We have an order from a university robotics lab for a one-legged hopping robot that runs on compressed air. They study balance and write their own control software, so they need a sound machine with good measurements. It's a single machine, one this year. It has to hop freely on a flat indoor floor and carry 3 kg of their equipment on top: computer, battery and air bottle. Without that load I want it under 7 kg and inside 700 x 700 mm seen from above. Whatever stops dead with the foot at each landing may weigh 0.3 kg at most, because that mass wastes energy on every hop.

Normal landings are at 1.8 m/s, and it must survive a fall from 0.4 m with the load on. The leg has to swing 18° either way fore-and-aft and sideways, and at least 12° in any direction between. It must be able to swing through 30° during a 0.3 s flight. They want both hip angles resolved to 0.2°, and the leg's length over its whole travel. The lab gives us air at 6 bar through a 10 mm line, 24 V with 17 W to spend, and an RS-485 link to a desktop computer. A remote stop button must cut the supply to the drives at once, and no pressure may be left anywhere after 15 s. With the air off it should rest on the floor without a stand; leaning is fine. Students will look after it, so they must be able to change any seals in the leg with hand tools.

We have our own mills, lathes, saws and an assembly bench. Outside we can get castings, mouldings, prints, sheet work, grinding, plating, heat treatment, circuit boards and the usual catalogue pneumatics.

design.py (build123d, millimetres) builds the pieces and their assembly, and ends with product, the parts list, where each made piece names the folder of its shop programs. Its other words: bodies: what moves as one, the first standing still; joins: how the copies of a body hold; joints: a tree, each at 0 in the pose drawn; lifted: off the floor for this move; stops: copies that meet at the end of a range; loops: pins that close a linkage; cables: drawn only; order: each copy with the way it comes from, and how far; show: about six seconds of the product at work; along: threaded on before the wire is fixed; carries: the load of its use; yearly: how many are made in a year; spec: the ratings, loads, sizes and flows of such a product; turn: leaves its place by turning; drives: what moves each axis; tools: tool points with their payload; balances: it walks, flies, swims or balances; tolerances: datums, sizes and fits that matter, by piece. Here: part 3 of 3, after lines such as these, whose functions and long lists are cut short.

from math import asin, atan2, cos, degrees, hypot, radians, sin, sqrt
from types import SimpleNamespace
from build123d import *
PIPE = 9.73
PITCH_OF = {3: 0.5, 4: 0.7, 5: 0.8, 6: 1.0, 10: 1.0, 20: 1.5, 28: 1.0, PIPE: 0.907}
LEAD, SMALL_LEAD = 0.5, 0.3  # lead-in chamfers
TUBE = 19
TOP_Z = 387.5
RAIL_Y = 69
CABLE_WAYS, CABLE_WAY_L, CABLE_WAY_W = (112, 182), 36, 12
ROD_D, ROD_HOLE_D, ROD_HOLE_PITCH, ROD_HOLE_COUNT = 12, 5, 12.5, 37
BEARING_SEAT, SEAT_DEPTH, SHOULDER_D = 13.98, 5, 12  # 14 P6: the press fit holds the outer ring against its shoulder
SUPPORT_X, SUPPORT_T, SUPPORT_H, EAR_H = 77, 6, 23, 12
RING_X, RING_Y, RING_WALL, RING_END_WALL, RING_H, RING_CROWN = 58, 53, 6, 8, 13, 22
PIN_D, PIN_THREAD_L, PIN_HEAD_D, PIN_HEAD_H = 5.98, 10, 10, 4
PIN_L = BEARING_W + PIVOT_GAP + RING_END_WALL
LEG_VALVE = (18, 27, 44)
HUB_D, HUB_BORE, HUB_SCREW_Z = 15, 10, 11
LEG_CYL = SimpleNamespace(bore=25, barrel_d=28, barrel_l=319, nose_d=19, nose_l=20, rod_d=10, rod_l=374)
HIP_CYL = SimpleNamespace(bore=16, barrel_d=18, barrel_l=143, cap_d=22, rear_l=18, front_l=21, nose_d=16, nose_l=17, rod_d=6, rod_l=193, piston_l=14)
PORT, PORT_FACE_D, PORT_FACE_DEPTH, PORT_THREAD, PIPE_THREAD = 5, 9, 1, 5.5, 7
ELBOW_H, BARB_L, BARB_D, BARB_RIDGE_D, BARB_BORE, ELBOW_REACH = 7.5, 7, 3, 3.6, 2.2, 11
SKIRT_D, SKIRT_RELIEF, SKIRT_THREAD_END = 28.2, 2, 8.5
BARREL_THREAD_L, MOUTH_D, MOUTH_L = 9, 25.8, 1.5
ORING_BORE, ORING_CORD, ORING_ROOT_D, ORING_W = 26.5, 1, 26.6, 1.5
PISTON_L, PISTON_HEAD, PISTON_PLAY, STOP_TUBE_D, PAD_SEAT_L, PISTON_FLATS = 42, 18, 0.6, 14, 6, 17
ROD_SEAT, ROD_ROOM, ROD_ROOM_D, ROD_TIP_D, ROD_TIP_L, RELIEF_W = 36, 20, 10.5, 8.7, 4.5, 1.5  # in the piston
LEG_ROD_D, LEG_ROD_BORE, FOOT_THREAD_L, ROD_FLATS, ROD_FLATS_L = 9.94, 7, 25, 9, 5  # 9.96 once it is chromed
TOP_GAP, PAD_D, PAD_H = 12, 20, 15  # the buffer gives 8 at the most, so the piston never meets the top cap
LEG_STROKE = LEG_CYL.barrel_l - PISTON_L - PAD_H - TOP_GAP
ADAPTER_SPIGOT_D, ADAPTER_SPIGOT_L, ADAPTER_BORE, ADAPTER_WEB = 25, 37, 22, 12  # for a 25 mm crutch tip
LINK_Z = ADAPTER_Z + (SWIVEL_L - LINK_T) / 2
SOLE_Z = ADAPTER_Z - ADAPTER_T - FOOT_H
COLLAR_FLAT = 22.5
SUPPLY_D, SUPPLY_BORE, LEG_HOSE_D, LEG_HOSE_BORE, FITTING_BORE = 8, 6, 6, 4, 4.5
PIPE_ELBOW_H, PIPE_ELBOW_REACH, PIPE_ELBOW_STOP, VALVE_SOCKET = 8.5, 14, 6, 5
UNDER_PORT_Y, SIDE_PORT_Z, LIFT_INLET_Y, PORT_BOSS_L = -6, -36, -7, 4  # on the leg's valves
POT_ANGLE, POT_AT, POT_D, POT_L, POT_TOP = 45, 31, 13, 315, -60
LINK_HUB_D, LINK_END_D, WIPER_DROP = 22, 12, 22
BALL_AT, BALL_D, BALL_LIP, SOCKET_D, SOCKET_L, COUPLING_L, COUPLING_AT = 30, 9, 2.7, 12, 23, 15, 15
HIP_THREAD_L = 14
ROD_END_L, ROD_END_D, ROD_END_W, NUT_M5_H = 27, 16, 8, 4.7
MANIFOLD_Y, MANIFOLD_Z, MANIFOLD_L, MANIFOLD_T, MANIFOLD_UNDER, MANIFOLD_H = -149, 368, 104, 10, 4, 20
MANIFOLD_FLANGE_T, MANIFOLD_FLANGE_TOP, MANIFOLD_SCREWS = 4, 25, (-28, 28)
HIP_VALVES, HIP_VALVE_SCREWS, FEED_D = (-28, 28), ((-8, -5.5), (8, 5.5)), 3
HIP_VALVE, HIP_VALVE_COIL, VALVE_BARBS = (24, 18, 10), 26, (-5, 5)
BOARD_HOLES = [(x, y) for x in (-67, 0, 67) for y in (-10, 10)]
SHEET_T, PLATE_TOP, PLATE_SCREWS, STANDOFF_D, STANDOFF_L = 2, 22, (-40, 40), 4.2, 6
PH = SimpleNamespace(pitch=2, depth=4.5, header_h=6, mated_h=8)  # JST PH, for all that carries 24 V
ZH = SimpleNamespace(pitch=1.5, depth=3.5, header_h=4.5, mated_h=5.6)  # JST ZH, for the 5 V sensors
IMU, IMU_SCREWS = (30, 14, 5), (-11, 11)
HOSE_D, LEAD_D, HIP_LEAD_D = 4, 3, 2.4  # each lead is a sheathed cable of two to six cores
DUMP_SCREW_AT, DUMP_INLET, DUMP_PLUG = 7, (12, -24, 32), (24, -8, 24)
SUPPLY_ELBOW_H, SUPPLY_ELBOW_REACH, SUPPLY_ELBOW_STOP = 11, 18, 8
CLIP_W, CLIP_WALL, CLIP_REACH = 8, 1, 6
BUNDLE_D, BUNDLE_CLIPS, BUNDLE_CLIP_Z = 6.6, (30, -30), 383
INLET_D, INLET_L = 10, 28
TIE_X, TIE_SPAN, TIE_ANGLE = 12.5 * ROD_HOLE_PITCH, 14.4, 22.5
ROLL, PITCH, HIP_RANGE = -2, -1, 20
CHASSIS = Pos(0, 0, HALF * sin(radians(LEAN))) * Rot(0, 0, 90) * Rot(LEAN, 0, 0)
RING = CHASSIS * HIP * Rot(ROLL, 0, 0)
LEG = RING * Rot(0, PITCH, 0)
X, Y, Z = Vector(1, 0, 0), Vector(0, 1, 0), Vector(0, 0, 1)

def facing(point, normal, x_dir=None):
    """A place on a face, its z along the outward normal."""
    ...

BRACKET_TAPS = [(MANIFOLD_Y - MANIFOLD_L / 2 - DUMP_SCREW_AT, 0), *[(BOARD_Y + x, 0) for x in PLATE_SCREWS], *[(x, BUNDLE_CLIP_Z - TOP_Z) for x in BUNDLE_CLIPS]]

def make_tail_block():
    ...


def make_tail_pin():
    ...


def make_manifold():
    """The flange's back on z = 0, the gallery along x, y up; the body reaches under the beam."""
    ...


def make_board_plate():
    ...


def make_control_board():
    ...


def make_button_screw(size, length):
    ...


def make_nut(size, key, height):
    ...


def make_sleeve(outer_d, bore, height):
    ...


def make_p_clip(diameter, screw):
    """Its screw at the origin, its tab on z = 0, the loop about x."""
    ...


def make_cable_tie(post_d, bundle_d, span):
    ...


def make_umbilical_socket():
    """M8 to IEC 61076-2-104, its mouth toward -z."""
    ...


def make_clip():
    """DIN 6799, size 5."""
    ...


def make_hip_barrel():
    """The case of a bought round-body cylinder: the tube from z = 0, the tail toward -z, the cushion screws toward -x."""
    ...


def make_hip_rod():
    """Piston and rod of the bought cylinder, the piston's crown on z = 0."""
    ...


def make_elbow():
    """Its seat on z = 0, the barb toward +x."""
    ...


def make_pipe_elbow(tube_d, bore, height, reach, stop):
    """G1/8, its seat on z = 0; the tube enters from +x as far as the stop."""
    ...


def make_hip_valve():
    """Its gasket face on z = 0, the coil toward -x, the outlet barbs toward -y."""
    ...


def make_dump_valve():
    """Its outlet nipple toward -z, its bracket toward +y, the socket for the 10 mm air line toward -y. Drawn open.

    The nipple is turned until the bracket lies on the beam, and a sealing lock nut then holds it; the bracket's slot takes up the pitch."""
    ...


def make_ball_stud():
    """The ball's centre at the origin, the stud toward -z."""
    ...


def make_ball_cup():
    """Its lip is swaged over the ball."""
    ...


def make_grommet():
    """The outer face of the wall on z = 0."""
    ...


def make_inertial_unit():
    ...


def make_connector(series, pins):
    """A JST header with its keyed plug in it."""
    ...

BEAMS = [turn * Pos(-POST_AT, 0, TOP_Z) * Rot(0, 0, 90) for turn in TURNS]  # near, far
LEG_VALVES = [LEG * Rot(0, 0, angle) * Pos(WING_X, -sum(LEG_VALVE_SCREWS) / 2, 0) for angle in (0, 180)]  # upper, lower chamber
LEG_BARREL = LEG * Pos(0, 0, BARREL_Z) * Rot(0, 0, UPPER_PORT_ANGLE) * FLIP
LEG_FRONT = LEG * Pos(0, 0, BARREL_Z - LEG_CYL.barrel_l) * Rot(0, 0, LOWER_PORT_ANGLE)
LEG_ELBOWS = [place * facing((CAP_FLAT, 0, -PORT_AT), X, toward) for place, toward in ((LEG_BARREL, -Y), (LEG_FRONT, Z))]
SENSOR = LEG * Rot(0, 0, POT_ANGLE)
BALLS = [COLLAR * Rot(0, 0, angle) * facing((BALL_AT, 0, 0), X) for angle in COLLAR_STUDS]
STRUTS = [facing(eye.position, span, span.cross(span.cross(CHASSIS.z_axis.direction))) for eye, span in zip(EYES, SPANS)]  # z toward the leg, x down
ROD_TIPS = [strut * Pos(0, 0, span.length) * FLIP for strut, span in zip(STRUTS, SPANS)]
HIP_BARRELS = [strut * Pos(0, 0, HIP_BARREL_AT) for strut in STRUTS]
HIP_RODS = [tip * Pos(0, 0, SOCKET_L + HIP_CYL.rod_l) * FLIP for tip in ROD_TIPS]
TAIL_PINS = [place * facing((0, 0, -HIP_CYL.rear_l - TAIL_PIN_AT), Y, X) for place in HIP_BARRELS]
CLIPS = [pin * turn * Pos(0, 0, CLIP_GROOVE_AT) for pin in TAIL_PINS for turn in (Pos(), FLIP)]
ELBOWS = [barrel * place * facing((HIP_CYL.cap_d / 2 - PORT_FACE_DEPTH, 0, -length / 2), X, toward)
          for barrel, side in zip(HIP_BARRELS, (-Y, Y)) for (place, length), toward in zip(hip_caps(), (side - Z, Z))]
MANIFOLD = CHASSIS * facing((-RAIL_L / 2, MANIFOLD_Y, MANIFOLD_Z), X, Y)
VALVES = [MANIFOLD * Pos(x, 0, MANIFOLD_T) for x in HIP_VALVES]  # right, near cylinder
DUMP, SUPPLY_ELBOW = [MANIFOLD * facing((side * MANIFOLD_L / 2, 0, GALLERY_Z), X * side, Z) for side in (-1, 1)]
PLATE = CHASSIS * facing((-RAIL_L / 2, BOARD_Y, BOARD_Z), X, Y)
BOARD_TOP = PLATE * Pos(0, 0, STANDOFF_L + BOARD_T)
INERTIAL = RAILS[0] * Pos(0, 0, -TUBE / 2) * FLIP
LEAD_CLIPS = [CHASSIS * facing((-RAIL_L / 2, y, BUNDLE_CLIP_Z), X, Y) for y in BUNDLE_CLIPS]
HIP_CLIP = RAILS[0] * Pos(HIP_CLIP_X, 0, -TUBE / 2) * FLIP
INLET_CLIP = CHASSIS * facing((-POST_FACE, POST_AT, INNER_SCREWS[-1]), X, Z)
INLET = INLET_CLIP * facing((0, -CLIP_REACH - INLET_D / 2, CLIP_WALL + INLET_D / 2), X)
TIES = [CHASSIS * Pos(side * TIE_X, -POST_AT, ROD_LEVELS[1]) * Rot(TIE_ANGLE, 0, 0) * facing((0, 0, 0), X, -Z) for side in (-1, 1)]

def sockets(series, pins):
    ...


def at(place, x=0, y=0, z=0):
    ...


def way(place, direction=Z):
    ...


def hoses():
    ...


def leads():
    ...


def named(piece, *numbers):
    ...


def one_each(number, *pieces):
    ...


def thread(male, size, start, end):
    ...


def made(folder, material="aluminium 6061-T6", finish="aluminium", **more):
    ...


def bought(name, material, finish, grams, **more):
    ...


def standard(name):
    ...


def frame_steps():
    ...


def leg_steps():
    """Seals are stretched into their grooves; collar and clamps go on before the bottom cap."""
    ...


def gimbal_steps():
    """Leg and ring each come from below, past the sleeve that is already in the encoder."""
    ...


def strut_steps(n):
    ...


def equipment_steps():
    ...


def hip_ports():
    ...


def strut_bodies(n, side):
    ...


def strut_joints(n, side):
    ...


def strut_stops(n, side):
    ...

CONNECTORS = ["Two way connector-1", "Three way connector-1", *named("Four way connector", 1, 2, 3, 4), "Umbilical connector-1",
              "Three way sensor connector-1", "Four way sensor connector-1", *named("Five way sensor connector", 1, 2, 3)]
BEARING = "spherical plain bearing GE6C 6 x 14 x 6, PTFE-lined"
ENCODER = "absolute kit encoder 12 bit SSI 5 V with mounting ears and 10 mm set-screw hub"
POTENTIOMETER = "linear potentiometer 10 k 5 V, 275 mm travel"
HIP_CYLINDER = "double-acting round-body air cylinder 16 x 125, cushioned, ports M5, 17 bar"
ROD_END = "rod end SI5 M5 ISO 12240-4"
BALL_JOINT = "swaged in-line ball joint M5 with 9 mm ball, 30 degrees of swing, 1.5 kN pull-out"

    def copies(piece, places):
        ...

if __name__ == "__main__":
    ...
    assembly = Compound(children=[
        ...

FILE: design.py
        *copies(make_nut(5, 8, NUT_M5_H), [strut * Pos(0, 0, ROD_END_L) for strut in STRUTS]),  # Tail nut
        *copies(make_tail_block(), [place * Pos(0, 0, -HIP_CYL.rear_l) for place in HIP_BARRELS]),  # Tail block
        *copies(make_tail_pin(), TAIL_PINS),  # Tail pin
        *copies(make_clip(), CLIPS),  # Clip
        *copies(make_hip_barrel(), HIP_BARRELS),  # Hip barrel
        *copies(make_hip_rod(), HIP_RODS),  # Hip rod
        *copies(make_elbow(), ELBOWS),  # Elbow
        *copies(make_nut(5, 8, NUT_M5_H), [tip * Pos(0, 0, COUPLING_AT + COUPLING_L) for tip in ROD_TIPS]),  # Jam nut
        *copies(make_nut(5, 8, COUPLING_L), [tip * Pos(0, 0, COUPLING_AT) for tip in ROD_TIPS]),  # Coupling nut
        *copies(make_ball_cup(), ROD_TIPS),  # Ball cup
        *copies(make_ball_stud(), BALLS),  # Ball stud

        MANIFOLD * make_manifold(),  # Manifold-1
        *copies(make_button_screw(3, 8), [MANIFOLD * Pos(x, TOP_Z - MANIFOLD_Z, MANIFOLD_FLANGE_T) for x in MANIFOLD_SCREWS]),  # Manifold screw
        *copies(make_hip_valve(), VALVES),  # Hip valve
        *copies(make_button_screw(3, 16), [valve * Pos(x, y, HIP_VALVE[2]) for valve in VALVES for x, y in HIP_VALVE_SCREWS]),  # Hip valve screw
        DUMP * make_dump_valve(),  # Dump valve-1
        SUPPLY_ELBOW * make_pipe_elbow(SUPPLY_D, SUPPLY_BORE, SUPPLY_ELBOW_H, SUPPLY_ELBOW_REACH, SUPPLY_ELBOW_STOP),  # Supply elbow-1
        PLATE * make_board_plate(),  # Board plate-1
        *copies(make_p_clip(BUNDLE_D, 3), [*LEAD_CLIPS, HIP_CLIP]),  # Lead clip
        *copies(make_button_screw(3, 6), [*[BEAMS[0] * facing((x, -TUBE / 2 - SHEET_T, z), -Y) for x, z in BRACKET_TAPS], HIP_CLIP * Pos(0, 0, 2 * CLIP_WALL)]),  # Bracket screw
        *copies(make_sleeve(STANDOFF_D, 3, STANDOFF_L), [PLATE * Pos(x, y, 0) for x, y in BOARD_HOLES]),  # Standoff
        PLATE * Pos(0, 0, STANDOFF_L) * make_control_board(),  # Control board-1
        *copies(make_button_screw(3, 6), [BOARD_TOP * Pos(x, y, 0) for x, y in BOARD_HOLES]),  # Board screw
        *copies(make_connector(PH, 2), sockets(PH, 2)),  # Two way connector
        *copies(make_connector(PH, 3), sockets(PH, 3)),  # Three way connector
        *copies(make_connector(PH, 4), sockets(PH, 4)),  # Four way connector
        *copies(make_connector(PH, 6), sockets(PH, 6)),  # Umbilical connector
        *copies(make_connector(ZH, 3), sockets(ZH, 3)),  # Three way sensor connector
        *copies(make_connector(ZH, 4), sockets(ZH, 4)),  # Four way sensor connector
        *copies(make_connector(ZH, 5), sockets(ZH, 5)),  # Five way sensor connector
        *copies(make_grommet(), [CHASSIS * Pos(-x, side * RAIL_Y, TOP_Z - TUBE / 2) for side in (1, -1) for x in CABLE_WAYS]),  # Grommet
        INLET * make_umbilical_socket(),  # Umbilical socket-1
        INLET_CLIP * make_p_clip(INLET_D, 4),  # Socket clip-1
        INLET_CLIP * Pos(0, 0, 2 * CLIP_WALL) * make_button_screw(4, 10),  # Socket screw-1

        *copies(make_cable_tie(ROD_D, HOSE_D, TIE_SPAN), TIES),  # Cable tie
        INERTIAL * make_inertial_unit(),  # Inertial unit-1
        *copies(make_button_screw(3, 8), [INERTIAL * Pos(x, 0, IMU[2]) for x in IMU_SCREWS]),  # Inertial screw
    ])

product = {
    "name": "One-legged pneumatic hopping robot",
    "yearly": 1,
    "pieces": {
        **{name: made(name.lower().replace(" ", "_")) for name in (
            "Post", "Mirrored post", "Valve beam", "End beam", "Rail", "Beam plug", "Rail plug", "Gusset", "Brace", "Gimbal support", "Side rod", "Rod fitting",
            "Hip anchor", "Swivel bush", "Collar", "Barrel clamp", "Tail block", "Manifold")},
        "Gimbal ring": made("gimbal_ring", "aluminium 7075-T6"),  # for the threads of the pivot pins
        "Leg block": made("leg_block", "aluminium 7075-T6"),
        "Pivot pin": made("pivot_pin", "alloy steel 42CrMo4", "steel", threads=[thread(True, 6, PIN_L, PIN_L - PIN_THREAD_L)]),  # 30 HRC as sold
        "Pivot sleeve": made("pivot_sleeve", "alloy steel 42CrMo4", "steel"),  # 85 MPa in bending at the highest hop
        "Leg barrel": made("leg_barrel", "stainless steel 304", "stainless steel",
                           threads=[thread(True, 28, 0, BARREL_THREAD_L), thread(True, 28, LEG_CYL.barrel_l, LEG_CYL.barrel_l - BARREL_THREAD_L)]),
        **{f"Leg {end} cap": made(f"leg_{end}_cap", threads=[thread(False, 28, SKIRT_THREAD_END, SKIRT_RELIEF)]) for end in ("top", "bottom")},
        "Leg piston": made("leg_piston", threads=[thread(False, 10, PISTON_L - ROD_ROOM, PISTON_L - ROD_SEAT + RELIEF_W)]),
        "Leg rod": made("leg_rod", "alloy steel 42CrMo4", "chrome",
                        threads=[thread(True, 10, ROD_TIP_L, ROD_SEAT - ROD_ROOM), thread(True, 10, LEG_CYL.rod_l - FOOT_THREAD_L, LEG_CYL.rod_l)]),
        "Spring pipe": made("spring_pipe", "stainless steel 304", "stainless steel"),
        "Foot adapter": made("foot_adapter", threads=[thread(False, 10, 0, ADAPTER_WEB)]),
        "Wiper link": made("wiper_link", "acetal (POM)", "black plastic"),
        "Tail pin": made("tail_pin", "stainless steel 303", "stainless steel"),
        "Board plate": made("board_plate", "aluminium 5052-H32"),
        "Control board": made("control_board", "FR4", "green plastic"),

        "Bearing outer ring": bought(BEARING, "steel", "steel", 2),
        "Bearing inner ring": bought(BEARING, "steel", "steel", 2),
        "Encoder": bought(ENCODER, "PBT", "black plastic", 12),
        "Code wheel": bought(ENCODER, "aluminium", "aluminium", 4, threads=[{"male": False, "d": 3, "pitch": PITCH_OF[3], "from": [0, HUB_D / 2, HUB_SCREW_Z], "to": [0, HUB_BORE / 2 - LEAD, HUB_SCREW_Z]}]),
        "Potentiometer": bought(POTENTIOMETER, "aluminium", "aluminium", 56),
        "Wiper rod": bought(POTENTIOMETER, "aluminium", "aluminium", 12, threads=[thread(False, 3, 0, 8)]),
        "Inertial unit": bought("inertial sensor module 5 V, 3-axis accelerometer and gyroscope, I2C", "ABS", "black plastic", 5),
        "Hip barrel": bought(HIP_CYLINDER, "stainless steel", "stainless steel", 105, threads=hip_ports()),
        "Hip rod": bought(HIP_CYLINDER, "stainless steel", "stainless steel", 46, threads=[thread(True, 5, HIP_CYL.rod_l, HIP_CYL.rod_l - HIP_THREAD_L)]),
        "Leg valve": bought("3/3 pilot-operated air valve with fill and vent poppets, shut when off, C 2 l/(s bar), 24 V 2 x 1.9 W, 20 bar", "aluminium", "black plastic", 55),
        "Lift valve": bought("3/3 pilot-operated air valve with fill and vent poppets, vented when off, C 2 l/(s bar), 24 V 2 x 1.9 W, 20 bar", "aluminium", "black plastic", 55),
        "Hip valve": bought("5/3 proportional air valve with PWM input, both outlets vented when off, 24 V 2.5 W, 8 bar", "aluminium", "black plastic", 28),
        "Dump valve": bought("3/2 pilot-operated air valve with lock-nut nipple G1/8 and slotted bracket, vented when off, C 3 l/(s bar), 24 V 1.5 W, 8 bar", "aluminium", "black plastic", 50,
                             threads=[thread(True, PIPE, 0, -6)]),
        "Bleed valve": bought("2/2 solenoid air valve M5, open when off, orifice 0.5, 24 V 0.5 W, 20 bar", "stainless steel", "stainless steel", 9, threads=[thread(True, 5, 0, -4)]),
        "Relief valve": bought("air relief valve M5, opens at 16 bar", "brass", "brass", 6, threads=[thread(True, 5, 0, -4)]),
        "Pressure sensor": bought("pressure transducer M5, 0 to 25 bar, 5 V ratiometric", "stainless steel", "stainless steel", 8, threads=[thread(True, 5, 0, -4)]),
        "Elbow": bought("swivel elbow M5 with ridged barb for 4 x 2.5 hose, 10 bar", "brass", "brass", 3, threads=[thread(True, 5, 0, -4)]),
        "Leg elbow": bought("swivel elbow G1/8 with compression nut for 6 mm tube, nickel-plated, 40 bar", "brass", "stainless steel", 13, threads=[thread(True, PIPE, 0, RELIEF_W - PIPE_THREAD)]),
        "Supply elbow": bought("swivel elbow G1/8, push-in for 8 x 6 hose, nickel-plated, 16 bar", "brass", "stainless steel", 17, threads=[thread(True, PIPE, 0, RELIEF_W - PIPE_THREAD)]),
        "Rod end": bought(ROD_END, "steel", "zinc steel", 12, threads=[thread(False, 5, ROD_END_L, ROD_END_L - 11)]),
        "Rod end ball": bought(ROD_END, "steel", "steel", 4),
        "Ball cup": bought(BALL_JOINT, "steel", "zinc steel", 8, threads=[thread(True, 5, 9, SOCKET_L)]),
        "Ball stud": bought(BALL_JOINT, "steel", "zinc steel", 5, threads=[thread(True, 5, COLLAR_FLAT - BALL_AT, COLLAR_FLAT - BALL_AT - 6)]),
        "Coupling nut": bought("coupling nut DIN 6334 M5", "steel", "zinc steel", 4, threads=[thread(False, 5, 0, COUPLING_L)]),
        "Spacer": bought("round spacer 5 x 3.2 x 14", "aluminium", "aluminium", 0.4),
        "Leg cap seal": {"bought": f"ORING {ORING_BORE}x{ORING_CORD}", "material": "rubber NBR"},
        "Leg piston seal": bought("U-cup lip seal 19 x 25 x 3", "rubber NBR", "black rubber", 0.6),
        "Leg rod seal": bought("rod seal with scraper lip 10 x 16 x 4.5", "rubber NBR", "black rubber", 0.5),
        "Leg bushing": bought("wrapped plain bush 10 x 12 x 15 ISO 3547, PTFE-lined, bore 9.99 to 10.06 as fitted", "bronze", "bronze", 4),
        "Grommet": bought("oval rubber grommet 36 x 12 for 3 mm walls", "rubber EPDM", "black rubber", 0.6),
        "Stop pad": bought("urethane bumper sleeve 10 x 20 x 15", "TPU", "yellow rubber", 4.2),
        "Guide band": bought("slit piston guide ring 25 x 21.9 x 4, bronze-filled PTFE", "PTFE", "brown plastic", 1.3, flexible=True),
        "Lead clip": bought("nylon P-clip 6.6 for M3", "PA6", "white plastic", 0.4),
        "Socket clip": bought("nylon P-clip 10 for M4", "PA6", "white plastic", 0.6),
        "Cable tie": bought("nylon cable tie 2.5 wide", "PA6", "clear plastic", 0.2, flexible=True),
        "Lead tie": bought("nylon cable tie 2.5 wide, short", "PA6", "clear plastic", 0.2, flexible=True),
        "Umbilical socket": bought("M8 socket 6 pin, 30 V 1.5 A, with moulded lead", "PA6", "black plastic", 5),
        "Buffer": bought("hollow rubber buffer 26 x 16", "rubber NR", "black rubber", 6),
        "Foot": bought("rubber crutch tip for 25 mm tube", "rubber NR", "black rubber", 36),
        "Foot washer": bought("fender washer 6.4 x 24 x 1.5", "steel", "zinc steel", 5),
        "Two way connector": bought("JST PH connector 2 pin, 2 A", "PA6", "white plastic", 0.2),
        "Three way connector": bought("JST PH connector 3 pin, 2 A", "PA6", "white plastic", 0.3),
        "Four way connector": bought("JST PH connector 4 pin, 2 A", "PA6", "white plastic", 0.4),
        "Umbilical connector": bought("JST PH connector 6 pin, 2 A", "PA6", "white plastic", 0.6),
        "Three way sensor connector": bought("JST ZH connector 3 pin, 1 A", "PA6", "white plastic", 0.2),
        "Four way sensor connector": bought("JST ZH connector 4 pin, 1 A", "PA6", "white plastic", 0.2),
        "Five way sensor connector": bought("JST ZH connector 5 pin, 1 A", "PA6", "white plastic", 0.3),
        **{name: standard(size) for size, names in {
            "ISO4762 M5x16": ("Rod screw", "Eye screw"), "ISO4762 M5x12": ("Post screw",), "ISO4762 M4x16": ("Collar screw",), "ISO4032 M4": ("Post nut",),
            "ISO4762 M4x12": ("Beam screw", "Fitting screw", "Anchor screw"), "ISO4762 M3x16": ("Clamp screw",), "ISO4762 M3x10": ("Wiper screw",), "ISO4762 M3x8": ("Gusset side screw",),
            "ISO10642 M3x35": ("Rail bolt",),  # threaded to the head: it draws the plug up, and its nut locks it
            "ISO10642 M3x25": ("Gusset top screw", "Brace screw"), "ISO10642 M3x12": ("Rail screw", "Support screw"),
            "ISO7380 M4x10": ("Socket screw",), "ISO7380 M3x25": ("Leg valve screw",), "ISO7380 M3x20": ("Encoder screw",),
            "ISO7380 M3x16": ("Hip valve screw",), "ISO7380 M3x8": ("Inertial screw", "Manifold screw"), "ISO7380 M3x6": ("Board screw", "Bracket screw"),
            "ISO4026 M3x3": ("Hub screw",),
            "ROD M5x20": ("Tail stud",), "ISO4032 M3": ("Rail nut",), "ISO4032 M5": ("Tail nut", "Jam nut"),
            "ISO4035 M10x1": ("Foot nut",), "ISO4035 M20x1.5": ("Leg nut",), "DIN6799 5": ("Clip",), "STANDOFF M3x6": ("Standoff",),
        }.items() for name in names},
    },
    "bodies": {
        "frame": ["Post-1"],
        "ring": ["Gimbal ring-1", *[copy for n in (1, 2) for copy in one_each(n, "Pivot pin", "Pivot sleeve", "Bearing inner ring")], "Code wheel-1", "Hub screw-1",
                 *named("Bearing outer ring", 3, 4), "Encoder-2", *named("Spacer", 3, 4), *named("Encoder screw", 3, 4)],
        "leg": [*one_each(1, "Leg block", "Leg nut", "Leg top cap", "Leg barrel", "Leg bottom cap", "Leg bushing", "Leg rod seal", "Collar", "Collar screw", "Potentiometer",
                          "Leg valve", "Lift valve", "Spring pipe", "Relief valve", "Pressure sensor", "Bleed valve", "Lead tie"),
                *[copy for n in (3, 4) for copy in one_each(n, "Pivot pin", "Pivot sleeve", "Bearing inner ring")], "Code wheel-2", "Hub screw-2", *named("Leg valve screw", 1, 2, 3, 4),
                *[copy for n in (1, 2) for copy in one_each(n, "Leg cap seal", "Leg elbow", "Barrel clamp", "Clamp screw", "Ball stud")]],
        "wiper": one_each(1, "Wiper link", "Wiper rod", "Wiper screw"),
        "foot": [*one_each(1, "Leg rod", "Leg piston", "Guide band", "Stop pad", "Buffer", "Foot nut", "Swivel bush", "Foot adapter", "Foot washer", "Foot"), *named("Leg piston seal", 1, 2)],
        **strut_bodies(1, "near"), **strut_bodies(2, "right"),
    },
    "joins": [  # every screw and nut also takes medium threadlocker, which is not listed
        *[[f"Bearing outer ring-{n}", seat, "press"] for n, seat in enumerate(("Gimbal support-1", "Gimbal support-2", "Gimbal ring-1", "Gimbal ring-1"), 1)],
        ["Leg bushing-1", "Leg bottom cap-1", "press"], ["Stop pad-1", "Leg rod-1", "press"], ["Buffer-1", "Leg rod-1", "press"], ["Foot-1", "Foot adapter-1", "press"],
        ["Leg piston-1", "Leg rod-1", "glue"],  # anaerobic sealant locks the thread and shuts the lower chamber off from the hollow rod
        ["Socket clip-1", "Umbilical socket-1", "clamp"], *[[copy, "Side rod-2", "tie"] for copy in named("Cable tie", 1, 2)], ["Lead tie-1", "Potentiometer-1", "tie"],
        ["Collar-1", "Leg barrel-1", "clamp"], *[[f"Barrel clamp-{n}", tube, "clamp"] for n in (1, 2) for tube in ("Leg barrel-1", "Potentiometer-1")],
        *[[copy, f"Rail-{n}", "snap"] for n in (1, 2) for copy in named("Grommet", 2 * n - 1, 2 * n)],
        *[[copy, "Board plate-1", "press"] for copy in named("Standoff", *range(1, 7))],
        *[[copy, "Control board-1", "solder"] for copy in CONNECTORS],
    ],
    "tolerances": {name: {"features": [{"at": seat, "d": BEARING_SEAT, "size": "JS6", "ra": 0.8} for seat in seats]} for name, seats in {
        "Gimbal support": [[0, 0, -SUPPORT_T / 2]], "Gimbal ring": [[0, side * (RING_Y - RING_WALL / 2), 0] for side in (-1, 1)]}.items()},
    # The hip reaches 20 degrees about either axis alone; toward a hip cylinder its closed length ends the swing at 15. The two ranges are listed as independent
    "joints": [
        {"name": "hip roll", "type": "hinge", "on": "frame", "moves": "ring", "at": at(RING), "axis": way(RING, X), "range": [-HIP_RANGE - ROLL, HIP_RANGE - ROLL], "lifted": True},
        {"name": "hip pitch", "type": "hinge", "on": "ring", "moves": "leg", "at": at(RING), "axis": way(RING, Y), "range": [-HIP_RANGE - PITCH, HIP_RANGE - PITCH], "lifted": True},
        # Piston, rod and foot turn freely in the cylinder; the link swivels on them, so that the sensor's rod only slides
        {"name": "leg stroke", "type": "turn-slide", "on": "leg", "moves": "foot", "at": at(LEG_FRONT), "axis": way(LEG, -Z), "range": {"slide": [0, LEG_STROKE], "turn": [-180, 180]}, "lifted": True},
        {"name": "link swivel", "type": "hinge", "on": "foot", "moves": "wiper", "at": at(LEG, 0, 0, LINK_Z), "axis": way(LEG)},
        *strut_joints(1, "near"), *strut_joints(2, "right"),
    ],
    "loops": [*[{"between": [f"{side} rod", "leg"], "type": "ball", "at": at(ball), "axis": way(ball)} for side, ball in zip(("near", "right"), BALLS)],
              {"between": ["leg", "wiper"], "type": "slot", "at": at(SENSOR, POT_AT, 0, POT_TOP - WIPER_DROP - 6), "axis": way(SENSOR, X), "along": way(LEG)}],
    "stops": [
        {"joint": "leg stroke.slide", "at": 0, "between": ["Buffer-1", "Leg bottom cap-1"]},
        {"joint": "leg stroke.slide", "at": LEG_STROKE, "between": ["Stop pad-1", "Leg bottom cap-1"]},
        *strut_stops(1, "near"), *strut_stops(2, "right"),
    ],
    # Hip: the pull of 173 mm2 at 4 and 6 bar. The two cylinders, at 45 degrees on a 184 mm lever, give roll or pitch 18 to 21 N m (27 to 31 at peak)
    #   and 200 degrees a second; swinging the extended leg through 30 degrees in a flight of 0.3 s asks 4 N m.
    # Leg: 491 mm2 at 4 and 6 bar, against 82 N of sprung weight. The controller sets the air spring to 4 bar at full stroke, by its pressure sensor;
    #   it then sinks 76 mm at 1.8 m/s, and 139 mm at the highest hop (13 bar, 650 N). From the regulator to the upper chamber the air way has
    #   a conductance of 1.0 l/(s bar): 350 Nl/min into 4 bar, where 1.8 m/s asks 265. The lower chamber fills through 0.8 and vents through 1.1.
    "drives": [
        {"joint": "near stroke", "by": ["Hip barrel-1", "Hip rod-1"], "rated": 69, "peak": 103, "speed": 640},
        {"joint": "right stroke", "by": ["Hip barrel-2", "Hip rod-2"], "rated": 69, "peak": 103, "speed": 640},
        {"joint": "leg stroke.slide", "by": ["Leg barrel-1", "Leg piston-1"], "rated": 196, "peak": 294, "speed": 1800},
    ],
    "tools": [{"on": "Rail-1", "at": at(CHASSIS, 0, 0, TOP_Z + TUBE / 2), "payload_kg": 3},
              {"on": "Foot-1", "at": at(LEG, 0, 0, SOLE_Z), "payload_kg": 0}],  # the foot swings empty; its landing force is among the loads
    "balances": True,
    # Air, 6 bar, from the floor regulator: 10 x 8 line > dump valve > manifold > two hip valves > a 4 x 2.5 hose to each hip chamber, and
    #   manifold > 8 x 6 hose through the near rail > leg valve > 6 x 4 hose > lift valve > 6 x 4 hose > lower chamber. The hoses are 10 bar polyurethane.
    #   Only the air spring rises above line pressure, and it has no hose: a steel pipe joins it to the leg valve, and the relief valve opens at 16 bar.
    # 24 V, 0.7 A, from the bench supply: umbilical socket on the left post > six-core lead > 1 A fuse on the board. The same lead carries RS-485 and the loop of the remote stop button.
    # Valve rail, 24 V, 0.62 A, behind the stop button: two hip valves (0.1 A each), four leg coils (0.08 A each) and the dump valve (0.06 A), each on a low-side MOSFET, and the
    #   bleed valve (0.02 A), which the rail holds shut; three leads run along the beam, three through the far rail. With the button open or the power off, manifold,
    #   hip chambers and lower chamber vent at once; the air spring lasts for the landing, and is empty after 10 s.
    # 5 V, 0.1 A, from the board's converter: microcontroller, both encoders (SSI, zeroed once with the leg plumb), potentiometer and pressure sensor (ADC)
    #   and inertial unit (I2C); five leads through the far rail.
    # Plugs: JST PH carries 24 V and JST ZH 5 V, so no sensor fits a valve's socket. Where sockets share series and pin count, each lacks a different pin,
    #   and its plug has that hole filled, so that each lead fits only its own. A leg valve's two coils share their supply core.
    # Service loops under the hip, against the longest span that its range asks: supply hose 180 for 157, the leg's five leads 200 for 139, the pitch encoder's 127 for 113.
    "cables": [*hoses(), *leads()],  # each lead holds its supply, return and signal cores in one sheath, drawn as one strand
    "order": [*frame_steps(), *leg_steps(), *gimbal_steps(), *strut_steps(1), *strut_steps(2), *equipment_steps()],
    "show": [
        {"move": {"leg stroke.slide": 230, "hip roll": -14}, "seconds": 0.9},
        {"move": {"leg stroke.slide": 110}, "seconds": 0.5},
        {"move": {"leg stroke.slide": 248, "hip pitch": 14, "hip roll": -6}, "seconds": 0.6},
        {"move": {"leg stroke.slide": 200, "hip pitch": -10, "hip roll": -6}, "seconds": 0.8},
        {"move": {"leg stroke.slide": 110, "hip pitch": 0}, "seconds": 0.5},
        {"move": {"leg stroke.slide": 248, "hip roll": 12}, "seconds": 0.6},
        {"move": {"leg stroke.slide": 200, "hip roll": -16}, "seconds": 0.9},
        {"move": {"leg stroke.slide": 0, "hip roll": 0}, "seconds": 1.2},
    ],
    "carries": [{"on": ["Rail-1", "Rail-2"], "newtons": 30}],  # computer, battery and air bottle, which bring the robot to about its design mass of 8.6 kg
    "spec": {
        "grams": 5600,
        "volts": 24, "watts": 17,
        "loads": [{"on": "Foot-1", "newtons": 650, "way": way(LEG), "at": at(LEG, 0, 0, SOLE_Z)},
                  {"in": "Leg barrel-1", "bar": 17},  # the relief valve fully open
                  {"in": "Hip barrel-1", "bar": 17},  # the cylinder's own rating; its chambers are always open to the supply or the exhaust
                  {"in": "Manifold-1", "bar": 8}],
        "flows": [
            {"of": "air", "bar": 6, "in": at(DUMP, *(Vector(DUMP_INLET) + Y * 2)), "out": at(SUPPLY_ELBOW, SUPPLY_ELBOW_REACH - 2, 0, SUPPLY_ELBOW_H), "bore": 5},
            {"of": "air", "bar": 6, "in": at(LEG_VALVES[0], LEG_VALVE[0] / 2, UNDER_PORT_Y, -LEG_VALVE[2]), "out": at(LEG_BARREL, 0, 0, TOP_GAP / 2), "bore": 3.5},
            {"of": "air", "bar": 6, "in": at(LEG_VALVES[1], 0, LIFT_INLET_Y, SIDE_PORT_Z), "out": at(LEG_VALVES[1], LEG_VALVE[0] / 2, UNDER_PORT_Y, -LEG_VALVE[2]), "bore": 3.5},
            {"of": "air", "bar": 6, "in": at(LEG_ELBOWS[1], PIPE_ELBOW_REACH - 2, 0, PIPE_ELBOW_H), "out": at(LEG_FRONT, 0, 9, 10), "bore": 3.5},
            *[{"of": "air", "bar": 6, "in": at(elbow, ELBOW_REACH - 2, 0, ELBOW_H), "out": at(HIP_BARRELS[0], x, 0, z), "bore": 2}
              for elbow, (x, z) in zip(ELBOWS, ((0, 10), (5.5, HIP_CYL.barrel_l - 10)))],
        ],
    },
}
